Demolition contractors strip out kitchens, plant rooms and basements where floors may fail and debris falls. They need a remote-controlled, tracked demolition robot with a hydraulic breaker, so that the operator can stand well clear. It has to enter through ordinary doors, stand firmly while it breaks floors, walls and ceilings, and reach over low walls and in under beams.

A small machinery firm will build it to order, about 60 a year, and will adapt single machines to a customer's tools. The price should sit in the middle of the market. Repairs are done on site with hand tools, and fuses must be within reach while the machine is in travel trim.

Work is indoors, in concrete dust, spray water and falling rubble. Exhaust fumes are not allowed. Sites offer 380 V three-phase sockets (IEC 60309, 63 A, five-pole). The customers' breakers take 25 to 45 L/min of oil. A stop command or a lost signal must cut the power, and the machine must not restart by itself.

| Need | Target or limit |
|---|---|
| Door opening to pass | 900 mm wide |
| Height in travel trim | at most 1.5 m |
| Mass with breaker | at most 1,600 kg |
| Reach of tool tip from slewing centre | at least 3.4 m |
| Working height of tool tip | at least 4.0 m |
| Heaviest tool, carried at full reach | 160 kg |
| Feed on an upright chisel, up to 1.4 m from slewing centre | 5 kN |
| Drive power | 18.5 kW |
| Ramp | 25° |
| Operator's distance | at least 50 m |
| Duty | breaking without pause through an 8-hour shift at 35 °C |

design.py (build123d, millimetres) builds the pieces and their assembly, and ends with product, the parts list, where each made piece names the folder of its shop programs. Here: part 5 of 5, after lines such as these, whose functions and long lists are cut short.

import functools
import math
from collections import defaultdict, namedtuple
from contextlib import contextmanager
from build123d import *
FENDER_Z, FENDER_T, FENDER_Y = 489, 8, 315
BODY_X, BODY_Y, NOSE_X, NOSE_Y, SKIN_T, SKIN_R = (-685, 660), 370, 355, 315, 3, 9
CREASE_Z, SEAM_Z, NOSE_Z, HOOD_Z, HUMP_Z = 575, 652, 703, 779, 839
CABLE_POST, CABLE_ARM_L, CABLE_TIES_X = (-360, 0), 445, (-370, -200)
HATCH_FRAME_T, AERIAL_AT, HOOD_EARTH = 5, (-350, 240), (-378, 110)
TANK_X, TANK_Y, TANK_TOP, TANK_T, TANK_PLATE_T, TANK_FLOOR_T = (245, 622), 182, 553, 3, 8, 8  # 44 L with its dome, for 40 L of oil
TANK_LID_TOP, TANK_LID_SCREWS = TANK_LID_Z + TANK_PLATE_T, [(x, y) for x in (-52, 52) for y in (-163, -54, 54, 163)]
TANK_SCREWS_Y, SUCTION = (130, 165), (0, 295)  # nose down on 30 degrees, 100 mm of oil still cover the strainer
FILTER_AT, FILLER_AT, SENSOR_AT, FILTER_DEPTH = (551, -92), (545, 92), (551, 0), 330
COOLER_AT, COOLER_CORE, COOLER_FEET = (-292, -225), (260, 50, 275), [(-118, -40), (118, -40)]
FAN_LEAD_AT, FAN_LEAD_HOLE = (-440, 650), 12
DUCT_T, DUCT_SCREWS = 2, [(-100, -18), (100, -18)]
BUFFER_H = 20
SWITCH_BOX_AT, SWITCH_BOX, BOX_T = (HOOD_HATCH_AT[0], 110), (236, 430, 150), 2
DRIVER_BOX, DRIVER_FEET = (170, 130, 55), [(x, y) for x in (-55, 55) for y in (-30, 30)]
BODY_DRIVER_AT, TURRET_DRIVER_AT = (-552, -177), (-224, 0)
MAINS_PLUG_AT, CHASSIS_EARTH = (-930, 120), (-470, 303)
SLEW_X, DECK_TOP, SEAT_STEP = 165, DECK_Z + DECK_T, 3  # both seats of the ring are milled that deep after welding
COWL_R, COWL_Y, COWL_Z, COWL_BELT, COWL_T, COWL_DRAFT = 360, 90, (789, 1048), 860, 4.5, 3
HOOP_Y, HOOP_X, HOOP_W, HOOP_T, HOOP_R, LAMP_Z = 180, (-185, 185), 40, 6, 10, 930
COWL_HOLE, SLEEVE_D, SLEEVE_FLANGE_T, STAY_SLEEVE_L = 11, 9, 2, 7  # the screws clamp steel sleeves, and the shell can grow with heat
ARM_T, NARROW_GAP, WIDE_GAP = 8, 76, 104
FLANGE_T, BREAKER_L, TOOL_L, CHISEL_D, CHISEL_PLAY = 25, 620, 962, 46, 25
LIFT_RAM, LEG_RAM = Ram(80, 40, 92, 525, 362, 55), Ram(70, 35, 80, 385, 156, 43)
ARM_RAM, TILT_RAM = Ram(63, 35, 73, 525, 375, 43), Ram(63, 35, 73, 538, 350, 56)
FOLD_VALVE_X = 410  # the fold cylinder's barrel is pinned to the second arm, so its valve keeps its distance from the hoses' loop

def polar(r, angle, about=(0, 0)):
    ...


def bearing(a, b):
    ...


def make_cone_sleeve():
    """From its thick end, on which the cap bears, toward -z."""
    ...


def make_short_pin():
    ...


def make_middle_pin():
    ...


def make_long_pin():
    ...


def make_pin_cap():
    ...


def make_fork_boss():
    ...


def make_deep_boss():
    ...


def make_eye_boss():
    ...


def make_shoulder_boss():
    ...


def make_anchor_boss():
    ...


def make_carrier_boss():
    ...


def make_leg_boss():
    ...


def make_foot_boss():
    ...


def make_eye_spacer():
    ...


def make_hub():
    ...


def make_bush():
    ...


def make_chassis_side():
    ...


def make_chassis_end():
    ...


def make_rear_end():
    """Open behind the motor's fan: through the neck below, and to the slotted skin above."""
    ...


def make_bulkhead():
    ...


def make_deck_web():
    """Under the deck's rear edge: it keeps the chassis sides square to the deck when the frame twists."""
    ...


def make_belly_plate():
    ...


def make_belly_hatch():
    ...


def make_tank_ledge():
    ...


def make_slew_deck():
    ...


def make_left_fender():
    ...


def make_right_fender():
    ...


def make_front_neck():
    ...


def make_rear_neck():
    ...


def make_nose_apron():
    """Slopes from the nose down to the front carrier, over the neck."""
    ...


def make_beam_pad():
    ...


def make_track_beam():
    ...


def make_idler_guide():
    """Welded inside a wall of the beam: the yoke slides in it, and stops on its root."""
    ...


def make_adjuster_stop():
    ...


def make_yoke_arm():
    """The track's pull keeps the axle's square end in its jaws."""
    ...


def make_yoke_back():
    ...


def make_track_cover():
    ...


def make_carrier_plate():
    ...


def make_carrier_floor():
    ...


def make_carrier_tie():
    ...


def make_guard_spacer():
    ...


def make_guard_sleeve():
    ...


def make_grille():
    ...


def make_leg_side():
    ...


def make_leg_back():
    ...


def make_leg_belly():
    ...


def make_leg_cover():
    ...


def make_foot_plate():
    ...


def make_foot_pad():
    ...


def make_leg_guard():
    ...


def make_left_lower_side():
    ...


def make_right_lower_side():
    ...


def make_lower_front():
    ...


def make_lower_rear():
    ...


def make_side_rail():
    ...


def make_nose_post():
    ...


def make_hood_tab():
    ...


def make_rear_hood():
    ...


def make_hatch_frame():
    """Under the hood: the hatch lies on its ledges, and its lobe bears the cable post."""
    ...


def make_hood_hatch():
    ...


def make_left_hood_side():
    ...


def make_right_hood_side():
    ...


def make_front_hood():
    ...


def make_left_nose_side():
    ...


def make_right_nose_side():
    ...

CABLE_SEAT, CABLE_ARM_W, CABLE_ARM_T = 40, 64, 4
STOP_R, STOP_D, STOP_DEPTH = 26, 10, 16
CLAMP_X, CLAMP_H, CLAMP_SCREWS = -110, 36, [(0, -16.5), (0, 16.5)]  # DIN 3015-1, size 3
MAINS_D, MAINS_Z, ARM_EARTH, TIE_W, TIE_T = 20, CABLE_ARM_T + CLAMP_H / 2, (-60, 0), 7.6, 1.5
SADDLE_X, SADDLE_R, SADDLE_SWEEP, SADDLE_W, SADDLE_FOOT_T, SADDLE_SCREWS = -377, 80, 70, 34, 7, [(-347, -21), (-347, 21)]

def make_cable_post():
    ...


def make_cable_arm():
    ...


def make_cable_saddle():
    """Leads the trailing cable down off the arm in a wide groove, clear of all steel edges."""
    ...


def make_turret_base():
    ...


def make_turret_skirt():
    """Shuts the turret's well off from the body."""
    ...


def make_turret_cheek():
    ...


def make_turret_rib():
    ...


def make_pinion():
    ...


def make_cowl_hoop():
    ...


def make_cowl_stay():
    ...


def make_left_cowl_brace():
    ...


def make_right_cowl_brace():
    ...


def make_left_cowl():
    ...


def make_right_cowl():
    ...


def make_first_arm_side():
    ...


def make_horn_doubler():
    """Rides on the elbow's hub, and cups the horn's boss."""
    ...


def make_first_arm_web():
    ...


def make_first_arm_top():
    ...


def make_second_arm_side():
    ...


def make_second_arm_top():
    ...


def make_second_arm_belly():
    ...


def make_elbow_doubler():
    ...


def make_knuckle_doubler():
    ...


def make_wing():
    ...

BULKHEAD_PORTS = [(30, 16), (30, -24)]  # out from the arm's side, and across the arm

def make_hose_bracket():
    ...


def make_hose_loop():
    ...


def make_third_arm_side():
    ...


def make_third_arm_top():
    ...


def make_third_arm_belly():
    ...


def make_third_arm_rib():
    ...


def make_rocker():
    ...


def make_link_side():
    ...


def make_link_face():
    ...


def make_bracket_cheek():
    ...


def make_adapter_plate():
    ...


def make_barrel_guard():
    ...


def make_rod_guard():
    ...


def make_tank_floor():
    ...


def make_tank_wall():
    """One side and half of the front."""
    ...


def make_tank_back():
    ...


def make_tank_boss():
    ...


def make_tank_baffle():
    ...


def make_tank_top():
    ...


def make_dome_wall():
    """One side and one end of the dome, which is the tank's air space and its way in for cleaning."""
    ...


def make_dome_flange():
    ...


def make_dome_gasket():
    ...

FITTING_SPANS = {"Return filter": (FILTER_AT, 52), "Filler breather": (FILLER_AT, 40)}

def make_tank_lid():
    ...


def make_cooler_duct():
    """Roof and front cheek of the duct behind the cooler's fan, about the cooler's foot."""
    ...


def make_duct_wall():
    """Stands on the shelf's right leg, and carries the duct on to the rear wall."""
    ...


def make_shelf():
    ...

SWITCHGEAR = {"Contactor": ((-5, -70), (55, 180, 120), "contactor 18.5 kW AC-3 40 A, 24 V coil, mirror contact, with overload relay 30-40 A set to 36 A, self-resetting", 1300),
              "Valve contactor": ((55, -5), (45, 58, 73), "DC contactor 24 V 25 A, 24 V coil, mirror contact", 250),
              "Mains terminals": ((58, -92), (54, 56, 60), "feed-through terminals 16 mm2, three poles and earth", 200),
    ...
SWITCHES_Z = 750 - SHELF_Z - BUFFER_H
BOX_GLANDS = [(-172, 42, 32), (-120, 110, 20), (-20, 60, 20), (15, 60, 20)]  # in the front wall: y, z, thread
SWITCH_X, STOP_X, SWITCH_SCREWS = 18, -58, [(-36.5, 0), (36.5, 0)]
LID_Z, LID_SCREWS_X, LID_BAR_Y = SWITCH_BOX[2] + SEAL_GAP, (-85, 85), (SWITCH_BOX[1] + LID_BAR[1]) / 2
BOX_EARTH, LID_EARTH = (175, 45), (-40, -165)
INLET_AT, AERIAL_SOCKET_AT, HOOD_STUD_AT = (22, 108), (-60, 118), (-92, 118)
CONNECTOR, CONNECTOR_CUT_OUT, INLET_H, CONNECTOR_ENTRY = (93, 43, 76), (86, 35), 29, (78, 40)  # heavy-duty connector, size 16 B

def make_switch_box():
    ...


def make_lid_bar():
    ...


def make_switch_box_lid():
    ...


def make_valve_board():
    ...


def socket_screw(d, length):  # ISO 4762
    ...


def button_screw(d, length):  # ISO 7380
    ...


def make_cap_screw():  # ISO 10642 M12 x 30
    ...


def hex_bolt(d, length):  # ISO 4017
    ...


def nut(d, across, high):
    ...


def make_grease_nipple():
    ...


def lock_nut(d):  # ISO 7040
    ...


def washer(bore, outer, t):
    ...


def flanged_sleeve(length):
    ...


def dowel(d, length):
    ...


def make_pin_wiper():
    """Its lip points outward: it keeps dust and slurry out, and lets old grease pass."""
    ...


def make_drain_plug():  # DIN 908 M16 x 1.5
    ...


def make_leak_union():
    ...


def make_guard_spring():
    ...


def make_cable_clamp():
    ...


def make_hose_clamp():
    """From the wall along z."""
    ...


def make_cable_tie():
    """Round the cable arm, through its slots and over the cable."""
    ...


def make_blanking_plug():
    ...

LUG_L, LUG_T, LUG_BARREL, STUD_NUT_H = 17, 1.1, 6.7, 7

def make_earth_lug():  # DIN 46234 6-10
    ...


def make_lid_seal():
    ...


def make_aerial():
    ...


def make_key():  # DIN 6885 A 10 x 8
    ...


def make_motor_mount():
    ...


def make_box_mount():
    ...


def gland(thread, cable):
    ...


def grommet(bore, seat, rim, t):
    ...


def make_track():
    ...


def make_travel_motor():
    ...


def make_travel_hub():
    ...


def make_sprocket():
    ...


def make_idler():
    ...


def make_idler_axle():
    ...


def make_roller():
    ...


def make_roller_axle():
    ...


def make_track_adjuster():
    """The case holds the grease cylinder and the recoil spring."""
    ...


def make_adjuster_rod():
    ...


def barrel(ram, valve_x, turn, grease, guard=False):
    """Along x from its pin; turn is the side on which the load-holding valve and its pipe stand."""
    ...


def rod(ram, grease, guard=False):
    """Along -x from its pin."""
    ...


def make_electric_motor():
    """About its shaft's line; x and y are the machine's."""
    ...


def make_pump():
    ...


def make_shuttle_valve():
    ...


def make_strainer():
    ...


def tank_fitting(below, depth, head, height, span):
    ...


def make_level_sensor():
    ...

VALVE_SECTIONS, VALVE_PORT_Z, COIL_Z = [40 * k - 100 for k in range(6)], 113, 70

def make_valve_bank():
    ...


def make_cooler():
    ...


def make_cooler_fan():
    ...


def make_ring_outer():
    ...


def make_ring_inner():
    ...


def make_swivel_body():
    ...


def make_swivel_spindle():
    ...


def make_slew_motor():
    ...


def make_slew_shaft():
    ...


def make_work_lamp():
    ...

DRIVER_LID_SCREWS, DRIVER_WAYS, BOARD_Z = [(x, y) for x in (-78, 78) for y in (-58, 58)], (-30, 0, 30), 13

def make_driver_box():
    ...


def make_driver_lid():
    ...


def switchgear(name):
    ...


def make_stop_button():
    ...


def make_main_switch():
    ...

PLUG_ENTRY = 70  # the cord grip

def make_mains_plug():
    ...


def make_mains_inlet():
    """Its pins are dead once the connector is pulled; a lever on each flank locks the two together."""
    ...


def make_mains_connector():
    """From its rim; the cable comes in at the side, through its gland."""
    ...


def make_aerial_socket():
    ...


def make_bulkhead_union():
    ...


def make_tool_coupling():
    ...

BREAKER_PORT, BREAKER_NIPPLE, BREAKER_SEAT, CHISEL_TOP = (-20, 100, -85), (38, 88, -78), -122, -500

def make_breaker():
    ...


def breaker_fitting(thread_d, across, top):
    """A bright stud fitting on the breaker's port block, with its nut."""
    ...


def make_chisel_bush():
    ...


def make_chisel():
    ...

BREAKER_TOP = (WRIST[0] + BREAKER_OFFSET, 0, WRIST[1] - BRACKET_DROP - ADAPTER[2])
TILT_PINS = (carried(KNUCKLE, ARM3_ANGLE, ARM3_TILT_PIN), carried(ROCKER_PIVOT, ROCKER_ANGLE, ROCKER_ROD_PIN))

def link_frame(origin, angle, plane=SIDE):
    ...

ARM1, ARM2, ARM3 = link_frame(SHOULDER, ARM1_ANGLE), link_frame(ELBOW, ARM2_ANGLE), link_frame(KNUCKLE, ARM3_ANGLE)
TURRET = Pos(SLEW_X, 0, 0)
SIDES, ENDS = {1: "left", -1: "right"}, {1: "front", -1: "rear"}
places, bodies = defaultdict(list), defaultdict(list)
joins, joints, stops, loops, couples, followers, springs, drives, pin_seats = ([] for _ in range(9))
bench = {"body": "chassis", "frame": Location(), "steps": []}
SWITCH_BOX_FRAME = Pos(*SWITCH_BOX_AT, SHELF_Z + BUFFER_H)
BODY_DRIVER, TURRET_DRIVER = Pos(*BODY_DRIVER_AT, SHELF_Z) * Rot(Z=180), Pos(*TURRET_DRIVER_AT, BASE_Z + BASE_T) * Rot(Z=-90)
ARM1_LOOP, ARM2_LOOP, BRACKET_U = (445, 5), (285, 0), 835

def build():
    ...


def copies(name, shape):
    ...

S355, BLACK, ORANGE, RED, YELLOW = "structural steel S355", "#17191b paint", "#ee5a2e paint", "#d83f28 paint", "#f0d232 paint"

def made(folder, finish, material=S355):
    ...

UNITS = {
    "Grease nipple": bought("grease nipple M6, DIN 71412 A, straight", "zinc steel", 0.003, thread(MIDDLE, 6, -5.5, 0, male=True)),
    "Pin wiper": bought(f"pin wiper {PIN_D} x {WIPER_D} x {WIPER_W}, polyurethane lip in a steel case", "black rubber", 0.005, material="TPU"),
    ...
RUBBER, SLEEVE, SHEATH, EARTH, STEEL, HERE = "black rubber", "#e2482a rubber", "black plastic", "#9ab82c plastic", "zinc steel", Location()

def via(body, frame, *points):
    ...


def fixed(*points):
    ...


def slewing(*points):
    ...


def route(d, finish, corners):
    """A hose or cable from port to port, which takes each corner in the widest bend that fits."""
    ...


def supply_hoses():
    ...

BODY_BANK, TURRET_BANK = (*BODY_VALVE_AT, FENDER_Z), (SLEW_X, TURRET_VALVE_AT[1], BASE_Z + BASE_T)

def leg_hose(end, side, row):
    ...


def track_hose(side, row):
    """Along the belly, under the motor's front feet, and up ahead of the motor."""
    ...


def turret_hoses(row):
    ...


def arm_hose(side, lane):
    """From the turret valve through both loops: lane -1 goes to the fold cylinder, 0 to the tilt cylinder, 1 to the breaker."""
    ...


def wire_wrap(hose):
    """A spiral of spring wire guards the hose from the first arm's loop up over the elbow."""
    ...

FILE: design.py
def tool_hoses(side):
    out, (breaker, tilt) = -side, [(v, -side * (WIDE_GAP / 2 + ARM_T + wide)) for wide, v in BULKHEAD_PORTS]
    tilt_barrel = link_frame(TILT_PINS[0], bearing(*TILT_PINS))
    bow = [(-12, -30, out * 112), (-12, 112, out * 112), (170, 95, out * 112), (545, 35, out * 118)] if side < 0 else [(0, 90, out * 112), (400, 305, out * 112), (810, 300, out * 118)]
    x, y, z = BREAKER_PORT
    return [route(16, RUBBER, via("arm 2", ARM2, (BRACKET_U + 37, *tilt), (1000, *tilt)) + via("arm 3", ARM3, (-50, 125, out * 86))
                  + via("tilt barrel", tilt_barrel, (140, 60, out * 70), (270, -56, out * 70), (350, -52, out * 14), (400, -52, out * 14))),
            route(26, SLEEVE, via("arm 2", ARM2, (BRACKET_U + 113, *breaker), (990, *breaker)) + via("arm 3", ARM3, *bow)
                  + via("tool", Pos(*BREAKER_TOP), (-45 if side < 0 else 95, side * 127, 130), (-8, side * 127, -10), (x, side * y, z)))]


def driver_end(body, frame, way, y, plug):
    """From a plug on the board out through one of the box's glands."""
    return via(body, frame, (*plug, 30), (way * 68, y, 36), (way * (DRIVER_BOX[0] / 2 + 14), y, 36))


def wiring():
    box, wall = SWITCH_BOX_FRAME, SWITCH_BOX[0] / 2
    motor, thermistor, link, ring = [(wall, y, z) for y, z, _ in BOX_GLANDS]
    flank = -SWITCH_BOX[1] / 2
    entry = (INLET_AT[0] + CONNECTOR[0] / 2, flank - INLET_H - CONNECTOR_ENTRY[1], INLET_AT[1])
    inside = lambda *points: via("chassis", box, *points)
    ahead = lambda gland, x: (x, *gland[1:])
    body = functools.partial(driver_end, "chassis", BODY_DRIVER * Pos(Z=BUFFER_H))
    turret = functools.partial(driver_end, "turret", TURRET * TURRET_DRIVER * Pos(Z=BUFFER_H))
    left, middle, right = DRIVER_WAYS[::-1]
    body_y, turret_x = BODY_DRIVER_AT[1], SLEW_X + TURRET_DRIVER_AT[0]
    coil_row = lambda bank, y: [(bank[0] + x, bank[1] + y, bank[2] + COIL_Z + 37) for x in (-125, 108)]
    top = lambda name, y=0: (SWITCHGEAR[name][0][0], SWITCHGEAR[name][0][1] + y, BOX_T + SWITCHGEAR[name][1][2])
    switch, stop = (SWITCH_X, SWITCH_BOX[1] / 2 - 35, SWITCHES_Z + 29), (STOP_X, SWITCH_BOX[1] / 2 - 47, SWITCHES_Z + 10)
    fan_x, fan_z = FAN_LEAD_AT
    lug, loom, sensor_z = LUG_BARREL / 2 + 0.1, SWITCH_BOX[2] - 3, TANK_LID_TOP + 25
    arm = Pos(*CABLE_POST, HUMP_Z + CABLE_SEAT)
    saddle = (SADDLE_X - SADDLE_R * math.tan(math.radians(SADDLE_SWEEP / 2)), MAINS_Z)  # the corner that it rounds off
    off_saddle = polar(2 * (SADDLE_X - saddle[0]), 180 + SADDLE_SWEEP, saddle)
    stud_y, under_hood = flank - STUD_NUT_H - lug, HUMP_Z - SKIN_T - HATCH_FRAME_T - lug
    jumpers = [(top("Mains terminals", 18), (SWITCH_X + 20, *switch[1:])), (switch, top("Fuse holder", 35)), (top("Fuse holder", -35), top("Contactor", 70)),
               (top("Fuse holder", -15), top("Power supply", -10)), (top("Fuse holder", 5), top("Phase monitor", 20)), (top("Power supply", 45), top("Safety relay", -10)),
               (stop, top("Safety relay", 40)), (top("Safety relay", 20), top("Radio receiver", 20)), (top("Safety relay", -40), top("Thermistor relay", 20)),
               (top("Thermistor relay"), top("Phase monitor")), (top("Phase monitor", -20), top("Contactor", -20)), (top("Radio receiver", -20), top("Contactor", 40)),
               (top("Safety relay", -25), top("Valve contactor", 18)), (top("Power supply", 25), top("Valve contactor", -15))]
    return [route(MAINS_D, RUBBER, fixed((MAINS_PLUG_AT[0], MAINS_PLUG_AT[1] + PLUG_ENTRY, 50), (MAINS_PLUG_AT[0], 0, 50), (-860, 0, 690))
                  + via("cable arm", arm, *[(x, 0, z) for x, z in (off_saddle, saddle, (SADDLE_X, MAINS_Z), (CLAMP_X + 40, MAINS_Z))])
                  + fixed((-385, 0, 915), (-272, 0, 915)) + inside((-272 - SWITCH_BOX_AT[0], -SWITCH_BOX_AT[1], entry[2]), ahead(entry, -272 - SWITCH_BOX_AT[0]), entry)),
            route(14, SHEATH, inside((40, flank + 14, INLET_AT[1]), (40, -110, INLET_AT[1]), (40, -110, top("Mains terminals")[2]))),  # four cores of 10 mm2
            route(MAINS_D, RUBBER, inside((22.5, -145, motor[2]), ahead(motor, 70), ahead(motor, -310 - SWITCH_BOX_AT[0]))),
            route(8, SHEATH, inside(top("Thermistor relay", -20), (-58, -180, 140), (72, -180, 140), ahead(thermistor, 72), ahead(thermistor, 180), (180, thermistor[1], 36), (-310 - SWITCH_BOX_AT[0], thermistor[1], 36))),
            route(8, SHEATH, inside(ahead(link, 77.5), ahead(link, 200)) + fixed((-332, -130, 735), (-428, -130, 725), (-428, body_y - left, 690)) + body(-1, left, (-50, 37))[::-1]),
            route(8, SHEATH, inside(ahead(ring, 77.5), ahead(ring, 230)) + fixed((-141, 144, 714), (-141, 144, 622), (-117, 144, 590), (-117, 144, 420), (SLEW_X, 110, 420), (SLEW_X, 30, 420), (SLEW_X, 30, DECK_TOP - 105))),
            route(8, SHEATH, slewing((SLEW_X, 0, DECK_TOP + 185), (SLEW_X, 0, 795), (turret_x + left, 0, 795), (turret_x + left, 140, 795), (turret_x + left, 140, 706)) + turret(-1, left, (-50, 37))[::-1]),
            route(8, SHEATH, body(1, left, (32, 40)) + fixed((-676, body_y - left, 690), (-676, body_y, 674), (-676, 300, 674), (-676, 300, 596), (-430, 310, 596), *coil_row(BODY_BANK, 60))),
            route(8, SHEATH, body(1, right, (32, -40)) + fixed((-676, body_y - right, 690), (-676, 325, 690), (-676, 325, 612), (-415, 300, 612), (-415, 190, 596), coil_row(BODY_BANK, -60)[1])),
            route(8, SHEATH, turret(1, left, (32, 40)) + slewing((turret_x + left, -126, 706), *coil_row(TURRET_BANK, 60))),
            route(8, SHEATH, turret(1, right, (32, -40)) + slewing((turret_x + right, -135, 706), (-10, -238, 757), coil_row(TURRET_BANK, -60)[1])),
            route(6, SHEATH, body(-1, right, (-61, -27)) + fixed((-392, body_y - right, 690), (-392, body_y - right, fan_z), (fan_x, -185, fan_z), (fan_x, -285, fan_z), (COOLER_AT[0] - 107, -285, fan_z))),
            route(6, SHEATH, body(-1, middle, (60, 0)) + fixed((-150, body_y, 690), (-150, -300, 690), (-150, -300, 500), (560, -300, 500), (632, -200, sensor_z), (632, SENSOR_AT[1], sensor_z), (SENSOR_AT[0] + 9, SENSOR_AT[1], sensor_z))),
            route(6, SHEATH, fixed((SENSOR_AT[0], SENSOR_AT[1] - 9, sensor_z), (FILTER_AT[0], FILTER_AT[1] + 43, sensor_z))),
            route(6, SHEATH, turret(1, middle, (60, 0)) + slewing((turret_x, -152, 706), (25, -152, 706))),
            route(6, SHEATH, turret(-1, right, (-61, -27)) + slewing((turret_x + right, 125, 706), (turret_x + right, 125, LAMP_Z), (393, 125, LAMP_Z), (393, HOOP_Y - 37, LAMP_Z))),
            route(6, SHEATH, turret(-1, middle, (-61, -21)) + slewing((turret_x, 125, 706), (turret_x, 125, 770), (-85, -112, 770), (-85, -112, LAMP_Z), (393, -112, LAMP_Z), (393, 42 - HOOP_Y, LAMP_Z))),
            route(4, SHEATH, inside(top("Radio receiver", -30), (55, 65, 120), (32, -60, 129), (AERIAL_SOCKET_AT[0] + 15, -130, 128), (AERIAL_SOCKET_AT[0], -180, AERIAL_SOCKET_AT[1]), (AERIAL_SOCKET_AT[0], flank + 12, AERIAL_SOCKET_AT[1]))),
            route(6, SHEATH, inside(*[(AERIAL_SOCKET_AT[0], flank - out, AERIAL_SOCKET_AT[1]) for out in (36, 60)])
                  + fixed((-570, -165, 815), (-335, -165, 808), (-335, 180, 808), (*AERIAL_AT, 800), (*AERIAL_AT, HUMP_Z - 12))),
            route(6, EARTH, inside(top("Mains terminals"), (58, -92, 141), (wall - BOX_T - lug, -40, 141), (wall - BOX_T - lug, BOX_EARTH[0], 141), (wall - BOX_T - lug, BOX_EARTH[0], BOX_EARTH[1] + LUG_L))),
            route(4, EARTH, inside((75, -75, top("Mains terminals")[2]), (75, -75, 95), (104, -40, 120), (104, 160, 120), (76, 160, 132),  # a long loop, so that the lid comes out through the hatch
                                   (76, -102, 132), (LID_EARTH[0], -102, 140), (LID_EARTH[0], -132, LID_Z - lug), (LID_EARTH[0], LID_EARTH[1] + LUG_L, LID_Z - lug))),
            route(6, EARTH, inside((wall + lug, BOX_EARTH[0], BOX_EARTH[1] - LUG_L), (wall + lug, BOX_EARTH[0], -40))
                  + fixed((-430, CHASSIS_EARTH[1] + 12, 570), (-430, CHASSIS_EARTH[1], FENDER_Z + lug), (CHASSIS_EARTH[0] + LUG_L, CHASSIS_EARTH[1], FENDER_Z + lug))),
            route(6, EARTH, inside((HOOD_STUD_AT[0], stud_y, HOOD_STUD_AT[1] - LUG_L), (HOOD_STUD_AT[0], stud_y, 72))  # it is undone through the hatch, before the hood comes off
                  + fixed((-624, -195, 726), (-590, -225, 812), (-378, -225, 815), (-378, -60, 815), (HOOD_EARTH[0], 40, under_hood - 6), *[(HOOD_EARTH[0], HOOD_EARTH[1] - y, under_hood) for y in (40, LUG_L)])),
            route(6, EARTH, fixed((HOOD_EARTH[0], HOOD_EARTH[1] - LUG_L, HUMP_Z + lug), (HOOD_EARTH[0], 72, HUMP_Z + lug))
                  + via("cable arm", arm, (ARM_EARTH[0], 45, -lug), (ARM_EARTH[0], LUG_L, -lug))),
            *[route(6, SHEATH, inside(a, (*a[:2], loom), (*b[:2], loom), b)) for a, b in jumpers]]


# Supply rails
#   380 V three-phase, 37 A: plug, trailing cable 4G10, connector on the box, terminals, reversing main switch, fuses 50 A aM; then contactor and overload relay,
#     power supply and phase monitor. If the site's phases run the wrong way the motor can't start, and the main switch is turned to its other side.
#   Earth, 10 mm2: from the terminals to the box and its lid, on to the chassis, from a stud under the hatch to the rear hood and the cable arm,
#     and in its own cable to the motor.
#   24 V, 20 A: power supply, through the valve contactor (25 A), to both valve boards (10 A fuse each). Receiver and relays take theirs before it.
#   5 V, 0.5 A: converter on each valve board, for its controller, CAN transceiver and sensors.
#   Oil, 190 bar, 60 L/min: pump, body valve bank, swivel, turret valve bank; back through cooler and filter, and leak oil straight to the tank.
#     The breaker's return goes straight to the swivel, and the cooler's bypass takes its pulses and the 87 L/min of a closing cylinder.
#     The shuttle valve passes the higher of the two banks' load signals to the pump.
# Loads and inputs
#   Safety relay: each of its two channels runs through a contact of the stop button and a stop relay of the receiver, which opens on a stop
#     from the console or a lost signal. Its outputs feed only the two contactors' coils (0.5 A), whose mirror contacts close its feedback loop.
#   Motor 18.5 kW: contactor, cable 4G10. The coil's line runs through thermistor relay (cable 2 x 0.75 to the motor), phase monitor and overload relay;
#     the receiver's start relay pulls the contactor in, and its own contact holds it, so nothing starts again by itself.
#   Receiver: aerial on the hood, plugged in under the hatch. Its CAN bus ends at each board in a 120 ohm plug in J2.
#   Body board, cable 2 x 2.5 with CAN pair: 12 coils for tracks and legs (J3, J4, two harnesses 7 x 0.75), fan 3.75 A (J5, 2 x 1),
#     oil level, oil temperature and filter switch (J6, 6 x 0.5).
#   Turret board, cable 2 x 2.5 with CAN pair over the slip ring: 12 coils for slew, four cylinders and breaker (J3, J4), two lamps of 0.75 A (J5),
#     the valve bank's pressure sensor (J6).
#   Each board holds its coils at up to 0.85 A by a shunt for each section, through short-proof switches, and cuts their common feed
#     by a second switch when all sticks rest or a current is wrong.
#   The brakes of travel and slew motors are released by their own oil pressure; the cylinders hold by their valves. No joint has an encoder.
cables = [*supply_hoses(), *wiring(),
          *[leg_hose(end, side, row) for end in ENDS for side in SIDES for row in (0, 1)],
          *[track_hose(side, row) for side in SIDES for row in (0, 1)],
          *[hose for row in (0, 1) for hose in turret_hoses(row)],
          *[arm_hose(side, lane) for side in SIDES for lane in (-1, 0, 1)],
          *[hose for side in SIDES for hose in tool_hoses(side)],
          *[wire_wrap(arm_hose(side, lane)) for side in SIDES for lane in (0, 1)]]

if __name__ == "__main__":
    build()
    assembly = Compound(children=[
        *copies("Belly plate", make_belly_plate()),  # Belly plate
        *copies("Belly hatch", make_belly_hatch()),  # Belly hatch
        *copies("Chassis side", make_chassis_side()),  # Chassis side
        *copies("Bulkhead", make_bulkhead()),  # Bulkhead
        *copies("Deck web", make_deck_web()),  # Deck web
        *copies("Chassis end", make_chassis_end()),  # Chassis end
        *copies("Rear end", make_rear_end()),  # Rear end
        *copies("Tank ledge", make_tank_ledge()),  # Tank ledge
        *copies("Slew deck", make_slew_deck()),  # Slew deck
        *copies("Track beam", make_track_beam()),  # Track beam
        *copies("Idler guide", make_idler_guide()),  # Idler guide
        *copies("Adjuster stop", make_adjuster_stop()),  # Adjuster stop
        *copies("Beam pad", make_beam_pad()),  # Beam pad
        *copies("Left fender", make_left_fender()),  # Left fender
        *copies("Right fender", make_right_fender()),  # Right fender
        *copies("Lower rear", make_lower_rear()),  # Lower rear
        *copies("Lower front", make_lower_front()),  # Lower front
        *copies("Left lower side", make_left_lower_side()),  # Left lower side
        *copies("Right lower side", make_right_lower_side()),  # Right lower side
        *copies("Side rail", make_side_rail()),  # Side rail
        *copies("Hood tab", make_hood_tab()),  # Hood tab
        *copies("Nose post", make_nose_post()),  # Nose post
        *copies("Carrier plate", make_carrier_plate()),  # Carrier plate
        *copies("Front neck", make_front_neck()),  # Front neck
        *copies("Rear neck", make_rear_neck()),  # Rear neck
        *copies("Nose apron", make_nose_apron()),  # Nose apron
        *copies("Carrier floor", make_carrier_floor()),  # Carrier floor
        *copies("Carrier tie", make_carrier_tie()),  # Carrier tie
        *copies("Guard spacer", make_guard_spacer()),  # Guard spacer
        *copies("Grille", make_grille()),  # Grille
        *copies("Yoke back", make_yoke_back()),  # Yoke back
        *copies("Yoke arm", make_yoke_arm()),  # Yoke arm
        *copies("Track cover", make_track_cover()),  # Track cover
        *copies("Leg side", make_leg_side()),  # Leg side
        *copies("Leg back", make_leg_back()),  # Leg back
        *copies("Leg belly", make_leg_belly()),  # Leg belly
        *copies("Leg cover", make_leg_cover()),  # Leg cover
        *copies("Leg boss", make_leg_boss()),  # Leg boss
        *copies("Foot boss", make_foot_boss()),  # Foot boss
        *copies("Foot plate", make_foot_plate()),  # Foot plate
        *copies("Foot pad", make_foot_pad()),  # Foot pad
        *copies("Leg guard", make_leg_guard()),  # Leg guard
        *copies("Tank floor", make_tank_floor()),  # Tank floor
        *copies("Tank wall", make_tank_wall()),  # Tank wall
        *copies("Tank back", make_tank_back()),  # Tank back
        *copies("Tank top", make_tank_top()),  # Tank top
        *copies("Dome wall", make_dome_wall()),  # Dome wall
        *copies("Dome flange", make_dome_flange()),  # Dome flange
        *copies("Dome gasket", make_dome_gasket()),  # Dome gasket
        *copies("Tank lid", make_tank_lid()),  # Tank lid
        *copies("Cooler duct", make_cooler_duct()),  # Cooler duct
        *copies("Duct wall", make_duct_wall()),  # Duct wall
        *copies("Shelf", make_shelf()),  # Shelf
        *copies("Turret base", make_turret_base()),  # Turret base
        *copies("Turret skirt", make_turret_skirt()),  # Turret skirt
        *copies("Turret cheek", make_turret_cheek()),  # Turret cheek
        *copies("Turret rib", make_turret_rib()),  # Turret rib
        *copies("Cowl hoop", make_cowl_hoop()),  # Cowl hoop
        *copies("Cowl stay", make_cowl_stay()),  # Cowl stay
        *copies("Left cowl brace", make_left_cowl_brace()),  # Left cowl brace
        *copies("Right cowl brace", make_right_cowl_brace()),  # Right cowl brace
        *copies("Adapter plate", make_adapter_plate()),  # Adapter plate
        *copies("Bracket cheek", make_bracket_cheek()),  # Bracket cheek
        *copies("Rod guard", make_rod_guard()),  # Rod guard
        *copies("Barrel guard", make_barrel_guard()),  # Barrel guard
        *copies("Eye spacer", make_eye_spacer()),  # Eye spacer
        *copies("Tank boss", make_tank_boss()),  # Tank boss
        *copies("Rear hood", make_rear_hood()),  # Rear hood
        *copies("Left hood side", make_left_hood_side()),  # Left hood side
        *copies("Right hood side", make_right_hood_side()),  # Right hood side
        *copies("Front hood", make_front_hood()),  # Front hood
        *copies("Left nose side", make_left_nose_side()),  # Left nose side
        *copies("Right nose side", make_right_nose_side()),  # Right nose side
        *copies("Hatch frame", make_hatch_frame()),  # Hatch frame
        *copies("Hood hatch", make_hood_hatch()),  # Hood hatch
        *copies("Cable post", make_cable_post()),  # Cable post
        *copies("Cable arm", make_cable_arm()),  # Cable arm
        *copies("Cable saddle", make_cable_saddle()),  # Cable saddle
        *copies("Hub", make_hub()),  # Hub
        *copies("Eye boss", make_eye_boss()),  # Eye boss
        *copies("Fork boss", make_fork_boss()),  # Fork boss
        *copies("Deep boss", make_deep_boss()),  # Deep boss
        *copies("First arm side", make_first_arm_side()),  # First arm side
        *copies("First arm web", make_first_arm_web()),  # First arm web
        *copies("First arm top", make_first_arm_top()),  # First arm top
        *copies("Horn doubler", make_horn_doubler()),  # Horn doubler
        *copies("Second arm side", make_second_arm_side()),  # Second arm side
        *copies("Second arm top", make_second_arm_top()),  # Second arm top
        *copies("Second arm belly", make_second_arm_belly()),  # Second arm belly
        *copies("Elbow doubler", make_elbow_doubler()),  # Elbow doubler
        *copies("Knuckle doubler", make_knuckle_doubler()),  # Knuckle doubler
        *copies("Wing", make_wing()),  # Wing
        *copies("Hose bracket", make_hose_bracket()),  # Hose bracket
        *copies("Hose loop", make_hose_loop()),  # Hose loop
        *copies("Third arm side", make_third_arm_side()),  # Third arm side
        *copies("Third arm top", make_third_arm_top()),  # Third arm top
        *copies("Third arm belly", make_third_arm_belly()),  # Third arm belly
        *copies("Third arm rib", make_third_arm_rib()),  # Third arm rib
        *copies("Rocker", make_rocker()),  # Rocker
        *copies("Link side", make_link_side()),  # Link side
        *copies("Link face", make_link_face()),  # Link face
        *copies("Switch box", make_switch_box()),  # Switch box
        *copies("Switch box lid", make_switch_box_lid()),  # Switch box lid
        *copies("Lid bar", make_lid_bar()),  # Lid bar
        *copies("Tank baffle", make_tank_baffle()),  # Tank baffle
        *copies("Short pin", make_short_pin()),  # Short pin
        *copies("Middle pin", make_middle_pin()),  # Middle pin
        *copies("Long pin", make_long_pin()),  # Long pin
        *copies("Cone sleeve", make_cone_sleeve()),  # Cone sleeve
        *copies("Pin cap", make_pin_cap()),  # Pin cap
        *copies("Guard sleeve", make_guard_sleeve()),  # Guard sleeve
        *copies("Bush", make_bush()),  # Bush
        *copies("Pinion", make_pinion()),  # Pinion
        *copies("Left cowl", make_left_cowl()),  # Left cowl
        *copies("Right cowl", make_right_cowl()),  # Right cowl
        *copies("Valve board", make_valve_board()),  # Valve board
        *copies("Carrier hub", make_hub()),  # Carrier hub
        *copies("Carrier boss", make_carrier_boss()),  # Carrier boss
        *copies("First arm boss", make_carrier_boss()),  # First arm boss
        *copies("Shoulder boss", make_shoulder_boss()),  # Shoulder boss
        *copies("Anchor boss", make_anchor_boss()),  # Anchor boss
        *copies("Screw ISO4762 M6x50", socket_screw(6, 50)),  # Screw ISO4762 M6x50
        *copies("Screw ISO4762 M8x16", socket_screw(8, 16)),  # Screw ISO4762 M8x16
        *copies("Screw ISO4762 M8x20", socket_screw(8, 20)),  # Screw ISO4762 M8x20
        *copies("Screw ISO4762 M10x20", socket_screw(10, 20)),  # Screw ISO4762 M10x20
        *copies("Screw ISO4762 M10x25", socket_screw(10, 25)),  # Screw ISO4762 M10x25
        *copies("Screw ISO4762 M10x30", socket_screw(10, 30)),  # Screw ISO4762 M10x30
        *copies("Screw ISO4762 M10x40", socket_screw(10, 40)),  # Screw ISO4762 M10x40
        *copies("Screw ISO4762 M12x35", socket_screw(12, 35)),  # Screw ISO4762 M12x35
        *copies("Screw ISO4762 M12x45", socket_screw(12, 45)),  # Screw ISO4762 M12x45
        *copies("Screw ISO4762 M12x50", socket_screw(12, 50)),  # Screw ISO4762 M12x50
        *copies("Screw ISO7380 M3x8", button_screw(3, 8)),  # Screw ISO7380 M3x8
        *copies("Screw ISO7380 M4x10", button_screw(4, 10)),  # Screw ISO7380 M4x10
        *copies("Screw ISO7380 M4x12", button_screw(4, 12)),  # Screw ISO7380 M4x12
        *copies("Screw ISO7380 M6x8", button_screw(6, 8)),  # Screw ISO7380 M6x8
        *copies("Screw ISO7380 M6x10", button_screw(6, 10)),  # Screw ISO7380 M6x10
        *copies("Screw ISO7380 M6x12", button_screw(6, 12)),  # Screw ISO7380 M6x12
        *copies("Screw ISO7380 M6x16", button_screw(6, 16)),  # Screw ISO7380 M6x16
        *copies("Screw ISO7380 M6x20", button_screw(6, 20)),  # Screw ISO7380 M6x20
        *copies("Screw ISO7380 M8x12", button_screw(8, 12)),  # Screw ISO7380 M8x12
        *copies("Screw ISO10642 M12x30", make_cap_screw()),  # Screw ISO10642 M12x30
        *copies("Bolt ISO4017 M10x160", hex_bolt(10, 160)),  # Bolt ISO4017 M10x160
        *copies("Bolt ISO4017 M12x50", hex_bolt(12, 50)),  # Bolt ISO4017 M12x50
        *copies("Bolt ISO4017 M12x25", hex_bolt(12, 25)),  # Bolt ISO4017 M12x25
        *copies("Bolt ISO4017 M12x30", hex_bolt(12, 30)),  # Bolt ISO4017 M12x30
        *copies("Bolt ISO4017 M16x70", hex_bolt(16, 70)),  # Bolt ISO4017 M16x70
        *copies("Nut ISO10511 M4", lock_nut(4)),  # Nut ISO10511 M4
        *copies("Nut ISO7040 M6", lock_nut(6)),  # Nut ISO7040 M6
        *copies("Nut ISO7040 M8", lock_nut(8)),  # Nut ISO7040 M8
        *copies("Nut ISO7040 M10", lock_nut(10)),  # Nut ISO7040 M10
        *copies("Nut ISO7040 M16", lock_nut(16)),  # Nut ISO7040 M16
        *copies("Grease nipple", make_grease_nipple()),  # Grease nipple
        *copies("Pin wiper", make_pin_wiper()),  # Pin wiper
        *copies("Stop pin", dowel(STOP_D, 20)),  # Stop pin
        *copies("Clinch stud", dowel(4, 12)),  # Clinch stud
        *copies("Guard spring", make_guard_spring()),  # Guard spring
        *copies("Cable clamp", make_cable_clamp()),  # Cable clamp
        *copies("Hose clamp", make_hose_clamp()),  # Hose clamp
        *copies("Cable tie", make_cable_tie()),  # Cable tie
        *copies("Blanking plug", make_blanking_plug()),  # Blanking plug
        *copies("Earth lug", make_earth_lug()),  # Earth lug
        *copies("Lid seal", make_lid_seal()),  # Lid seal
        *copies("Aerial", make_aerial()),  # Aerial
        *copies("Aerial socket", make_aerial_socket()),  # Aerial socket
        *copies("Leak union", make_leak_union()),  # Leak union
        *copies("Aerial nut", nut(12, 17, 5)),  # Aerial nut
        *copies("Bonded seal", washer(8.7, 14, 1)),  # Bonded seal
        *copies("Key", make_key()),  # Key
        *copies("Motor mount", make_motor_mount()),  # Motor mount
        *copies("Box mount", make_box_mount()),  # Box mount
        *copies("Hoop sleeve", flanged_sleeve(COWL_T)),  # Hoop sleeve
        *copies("Stay sleeve", flanged_sleeve(STAY_SLEEVE_L)),  # Stay sleeve
        *copies("Washer M10", washer(10.5, 30, 2.5)),  # Washer M10
        *copies("Drain plug", make_drain_plug()),  # Drain plug
        *copies("Gland M32", gland(32, 20)),  # Gland M32
        *copies("Gland M20", gland(20, 8)),  # Gland M20
        *copies("Gland nut M32", nut(32, 41, 6)),  # Gland nut M32
        *copies("Gland nut M20", nut(20, 26, 6)),  # Gland nut M20
        *copies("Grommet", grommet(34, 46, 54, SKIN_T)),  # Grommet
        *copies("Duct grommet", grommet(6.4, FAN_LEAD_HOLE, 15, DUCT_T)),  # Duct grommet
        *copies("Track", make_track()),  # Track
        *copies("Travel motor", make_travel_motor()),  # Travel motor
        *copies("Travel hub", make_travel_hub()),  # Travel hub
        *copies("Sprocket", make_sprocket()),  # Sprocket
        *copies("Idler", make_idler()),  # Idler
        *copies("Idler axle", make_idler_axle()),  # Idler axle
        *copies("Roller", make_roller()),  # Roller
        *copies("Roller axle", make_roller_axle()),  # Roller axle
        *copies("Track adjuster", make_track_adjuster()),  # Track adjuster
        *copies("Adjuster rod", make_adjuster_rod()),  # Adjuster rod
        *copies("Leg barrel", barrel(LEG_RAM, 235, 0, 190)),  # Leg barrel
        *copies("Leg rod", rod(LEG_RAM, 0)),  # Leg rod
        *copies("Lift barrel", barrel(LIFT_RAM, 395, 0, 90)),  # Lift barrel
        *copies("Lift rod", rod(LIFT_RAM, 0)),  # Lift rod
        *copies("Raise barrel", barrel(ARM_RAM, 130, -90, -110)),  # Raise barrel
        *copies("Fold barrel", barrel(ARM_RAM, FOLD_VALVE_X, 0, -90)),  # Fold barrel
        *copies("Tilt barrel", barrel(TILT_RAM, 400, 180, 130, guard=True)),  # Tilt barrel
        *copies("Arm rod", rod(ARM_RAM, -90)),  # Arm rod
        *copies("Tilt rod", rod(TILT_RAM, 60, guard=True)),  # Tilt rod
        *copies("Electric motor", make_electric_motor()),  # Electric motor
        *copies("Pump", make_pump()),  # Pump
        *copies("Shuttle valve", make_shuttle_valve()),  # Shuttle valve
        *copies("Suction strainer", make_strainer()),  # Suction strainer

        *copies("Return filter", tank_fitting(70, FILTER_DEPTH, 86, 70, FITTING_SPANS["Return filter"][1])),  # Return filter
        *copies("Filler breather", tank_fitting(40, 70, 62, 60, FITTING_SPANS["Filler breather"][1])),  # Filler breather
        *copies("Oil sensor", make_level_sensor()),  # Oil sensor
        *copies("Valve bank", make_valve_bank()),  # Valve bank
        *copies("Oil cooler", make_cooler()),  # Oil cooler
        *copies("Cooler fan", make_cooler_fan()),  # Cooler fan
        *copies("Slew ring outer", make_ring_outer()),  # Slew ring outer
        *copies("Slew ring inner", make_ring_inner()),  # Slew ring inner
        *copies("Swivel body", make_swivel_body()),  # Swivel body
        *copies("Swivel spindle", make_swivel_spindle()),  # Swivel spindle
        *copies("Slew motor", make_slew_motor()),  # Slew motor
        *copies("Slew shaft", make_slew_shaft()),  # Slew shaft
        *copies("Work lamp", make_work_lamp()),  # Work lamp
        *copies("Driver box", make_driver_box()),  # Driver box
        *copies("Driver lid", make_driver_lid()),  # Driver lid
        *copies("Contactor", switchgear("Contactor")),  # Contactor
        *copies("Valve contactor", switchgear("Valve contactor")),  # Valve contactor
        *copies("Phase monitor", switchgear("Phase monitor")),  # Phase monitor
        *copies("Thermistor relay", switchgear("Thermistor relay")),  # Thermistor relay
        *copies("Mains terminals", switchgear("Mains terminals")),  # Mains terminals
        *copies("Fuse holder", switchgear("Fuse holder")),  # Fuse holder
        *copies("Power supply", switchgear("Power supply")),  # Power supply
        *copies("Safety relay", switchgear("Safety relay")),  # Safety relay
        *copies("Radio receiver", switchgear("Radio receiver")),  # Radio receiver
        *copies("Stop button", make_stop_button()),  # Stop button
        *copies("Stop button nut", nut(22, 28, 6)),  # Stop button nut
        *copies("Main switch", make_main_switch()),  # Main switch
        *copies("Mains plug", make_mains_plug()),  # Mains plug
        *copies("Mains inlet", make_mains_inlet()),  # Mains inlet
        *copies("Mains connector", make_mains_connector()),  # Mains connector
        *copies("Bulkhead union", make_bulkhead_union()),  # Bulkhead union
        *copies("Tool coupling", make_tool_coupling()),  # Tool coupling
        *copies("Union nut", nut(18, 24, 8)),  # Union nut
        *copies("Breaker", make_breaker()),  # Breaker
        *copies("Breaker union", breaker_fitting(22, 30, BREAKER_PORT[2])),  # Breaker union
        *copies("Breaker nipple", breaker_fitting(14, 19, BREAKER_NIPPLE[2])),  # Breaker nipple
        *copies("Chisel bush", make_chisel_bush()),  # Chisel bush
        *copies("Chisel", make_chisel()),  # Chisel
    ])

    product = {
        "name": "Tracked demolition robot HCR120D",
        "yearly": 60,
        "pieces": {
            "Belly plate": made("belly_plate", BLACK),
            "Belly hatch": made("belly_hatch", BLACK),
            "Chassis side": made("chassis_side", BLACK),
            "Bulkhead": made("bulkhead", BLACK),
            "Deck web": made("deck_web", BLACK),
            "Chassis end": made("chassis_end", BLACK),
            "Rear end": made("rear_end", BLACK),
            "Tank ledge": made("tank_ledge", BLACK),
            "Slew deck": made("slew_deck", BLACK),
            "Track beam": made("track_beam", BLACK),
            "Idler guide": made("idler_guide", BLACK),
            "Adjuster stop": made("adjuster_stop", BLACK),
            "Beam pad": made("beam_pad", BLACK),
            "Left fender": made("left_fender", BLACK),
            "Right fender": made("right_fender", BLACK),
            "Lower rear": made("lower_rear", BLACK),
            "Lower front": made("lower_front", BLACK),
            "Left lower side": made("left_lower_side", BLACK),
            "Right lower side": made("right_lower_side", BLACK),
            "Side rail": made("side_rail", BLACK),
            "Hood tab": made("hood_tab", BLACK),
            "Nose post": made("nose_post", BLACK),
            "Carrier plate": made("carrier_plate", BLACK),
            "Front neck": made("front_neck", BLACK),
            "Rear neck": made("rear_neck", BLACK),
            "Nose apron": made("nose_apron", BLACK),
            "Carrier floor": made("carrier_floor", BLACK),
            "Carrier tie": made("carrier_tie", BLACK),
            "Guard spacer": made("guard_spacer", BLACK),
            "Grille": made("grille", BLACK),
            "Yoke back": made("yoke_back", BLACK),
            "Yoke arm": made("yoke_arm", BLACK),
            "Track cover": made("track_cover", BLACK),
            "Leg side": made("leg_side", BLACK),
            "Leg back": made("leg_back", BLACK),
            "Leg belly": made("leg_belly", BLACK),
            "Leg cover": made("leg_cover", BLACK),
            "Leg boss": made("leg_boss", BLACK),
            "Foot boss": made("foot_boss", BLACK),
            "Foot plate": made("foot_plate", BLACK),
            "Foot pad": made("foot_pad", BLACK),
            "Leg guard": made("leg_guard", BLACK),
            "Tank floor": made("tank_floor", BLACK),
            "Tank wall": made("tank_wall", BLACK),
            "Tank back": made("tank_back", BLACK),
            "Tank top": made("tank_top", BLACK),
            "Dome wall": made("dome_wall", BLACK),
            "Dome flange": made("dome_flange", BLACK),
            "Dome gasket": made("dome_gasket", "black rubber", "rubber NBR"),
            "Tank lid": made("tank_lid", BLACK),
            "Cooler duct": made("cooler_duct", BLACK),
            "Duct wall": made("duct_wall", BLACK),
            "Shelf": made("shelf", BLACK),
            "Turret base": made("turret_base", BLACK),
            "Turret skirt": made("turret_skirt", BLACK),
            "Turret cheek": made("turret_cheek", BLACK),
            "Turret rib": made("turret_rib", BLACK),
            "Cowl hoop": made("cowl_hoop", BLACK),
            "Cowl stay": made("cowl_stay", BLACK),
            "Left cowl brace": made("left_cowl_brace", BLACK),
            "Right cowl brace": made("right_cowl_brace", BLACK),
            "Adapter plate": made("adapter_plate", BLACK),
            "Bracket cheek": made("bracket_cheek", BLACK),
            "Rod guard": made("rod_guard", BLACK),
            "Barrel guard": made("barrel_guard", BLACK),
            "Eye spacer": made("eye_spacer", BLACK),
            "Tank boss": made("tank_boss", BLACK),
            "Rear hood": made("rear_hood", ORANGE),
            "Left hood side": made("left_hood_side", ORANGE),
            "Right hood side": made("right_hood_side", ORANGE),
            "Front hood": made("front_hood", ORANGE),
            "Left nose side": made("left_nose_side", ORANGE),
            "Right nose side": made("right_nose_side", ORANGE),
            "Hatch frame": made("hatch_frame", ORANGE),
            "Hood hatch": made("hood_hatch", ORANGE),
            "Cable post": made("cable_post", ORANGE),
            "Cable arm": made("cable_arm", ORANGE),
            "Cable saddle": made("cable_saddle", "black plastic", "PA12"),
            "Hub": made("hub", RED),
            "Eye boss": made("eye_boss", RED),
            "Fork boss": made("fork_boss", RED),
            "Deep boss": made("deep_boss", RED),
            "First arm side": made("first_arm_side", RED),
            "First arm web": made("first_arm_web", RED),
            "First arm top": made("first_arm_top", RED),
            "Horn doubler": made("horn_doubler", RED),
            "Second arm side": made("second_arm_side", RED),
            "Second arm top": made("second_arm_top", RED),
            "Second arm belly": made("second_arm_belly", RED),
            "Elbow doubler": made("elbow_doubler", RED),
            "Knuckle doubler": made("knuckle_doubler", RED),
            "Wing": made("wing", RED),
            "Hose bracket": made("hose_bracket", RED),
            "Hose loop": made("hose_loop", RED),
            "Third arm side": made("third_arm_side", RED),
            "Third arm top": made("third_arm_top", RED),
            "Third arm belly": made("third_arm_belly", RED),
            "Third arm rib": made("third_arm_rib", RED),
            "Rocker": made("rocker", RED),
            "Link side": made("link_side", RED),
            "Link face": made("link_face", RED),
            "Switch box": made("switch_box", "light grey paint", "steel DC01"),
            "Switch box lid": made("switch_box_lid", "light grey paint", "steel DC01"),
            "Lid bar": made("lid_bar", "light grey paint"),
            "Tank baffle": made("tank_baffle", "steel"),
            "Short pin": made("short_pin", "chrome", "alloy steel 42CrMo4"),
            "Middle pin": made("middle_pin", "chrome", "alloy steel 42CrMo4"),
            "Long pin": made("long_pin", "chrome", "alloy steel 42CrMo4"),
            "Cone sleeve": made("cone_sleeve", "steel", "steel C45"),
            "Pin cap": made("pin_cap", "zinc steel", "steel C45"),
            "Guard sleeve": made("guard_sleeve", "zinc steel"),
            "Bush": made("bush", "bronze", "phosphor bronze"),
            "Pinion": made("pinion", "steel", "alloy steel 42CrMo4"),
            "Left cowl": made("left_cowl", ORANGE, "PC V0"),
            "Right cowl": made("right_cowl", ORANGE, "PC V0"),
            "Valve board": made("valve_board", "green plastic", "FR4"),
            "Carrier hub": made("hub", BLACK),
            "Carrier boss": made("carrier_boss", BLACK),
            "First arm boss": made("carrier_boss", RED),
            "Shoulder boss": made("shoulder_boss", BLACK),
            "Anchor boss": made("anchor_boss", BLACK),
            **{name: {"bought": name.partition(" ")[2], "finish": "zinc steel"} for name in places if " ISO" in name},
            **UNITS},
        "bodies": dict(bodies), "joins": joins, "joints": joints, "stops": stops, "loops": loops,
        "couples": couples, "followers": followers, "springs": springs, "drives": drives,
        "tools": [{"on": "Adapter plate-1", "at": [BREAKER_TOP[0], 0, BREAKER_TOP[2] - 300], "payload_kg": 160}],
        "digs": ["Chisel-1"],
        "order": bench["steps"],
        "cables": cables,
        "show": [{"move": {"rear right leg": 35, "left track": 180, "right track": 180}, "seconds": 0.7},
                 {"move": {"rear right leg": 0, "left track": 360, "right track": 360}, "seconds": 0.7},
                 {"move": {"slew": 25, "arm 3": 25, "tool": -25}, "seconds": 1},
                 {"move": {"arm 1": -35, "arm 2": 3, "arm 3": 15, "tool": 17}, "seconds": 1.2},
                 *[{"move": {"chisel": blow}, "seconds": 0.15} for blow in (CHISEL_PLAY, 0) * 3],
                 {"move": {"slew": -30, "arm 1": -10, "arm 2": 10, "arm 3": 60, "tool": 40}, "seconds": 1.3},
                 {"move": {"slew": 0, "arm 1": 0, "arm 2": 0, "arm 3": 0, "tool": 0}, "seconds": 1.1}],
        "spec": {"grams": 1415000, "volts": 380, "watts": 18500,
                 "loads": [{"on": "Adapter plate-1", "newtons": 5000, "way": [0, 0, 1]}],  # the feed on the chisel
                 # through the tank, from the return filter to the strainer; the rest of the circuit is hoses and bought units
                 "flows": [{"of": "hydraulic oil", "bar": 0.1, "in": [*FILTER_AT, TANK_LID_TOP - FILTER_DEPTH - 20], "out": [TANK_X[0] + 160, *SUCTION], "bore": 32}]},
    }
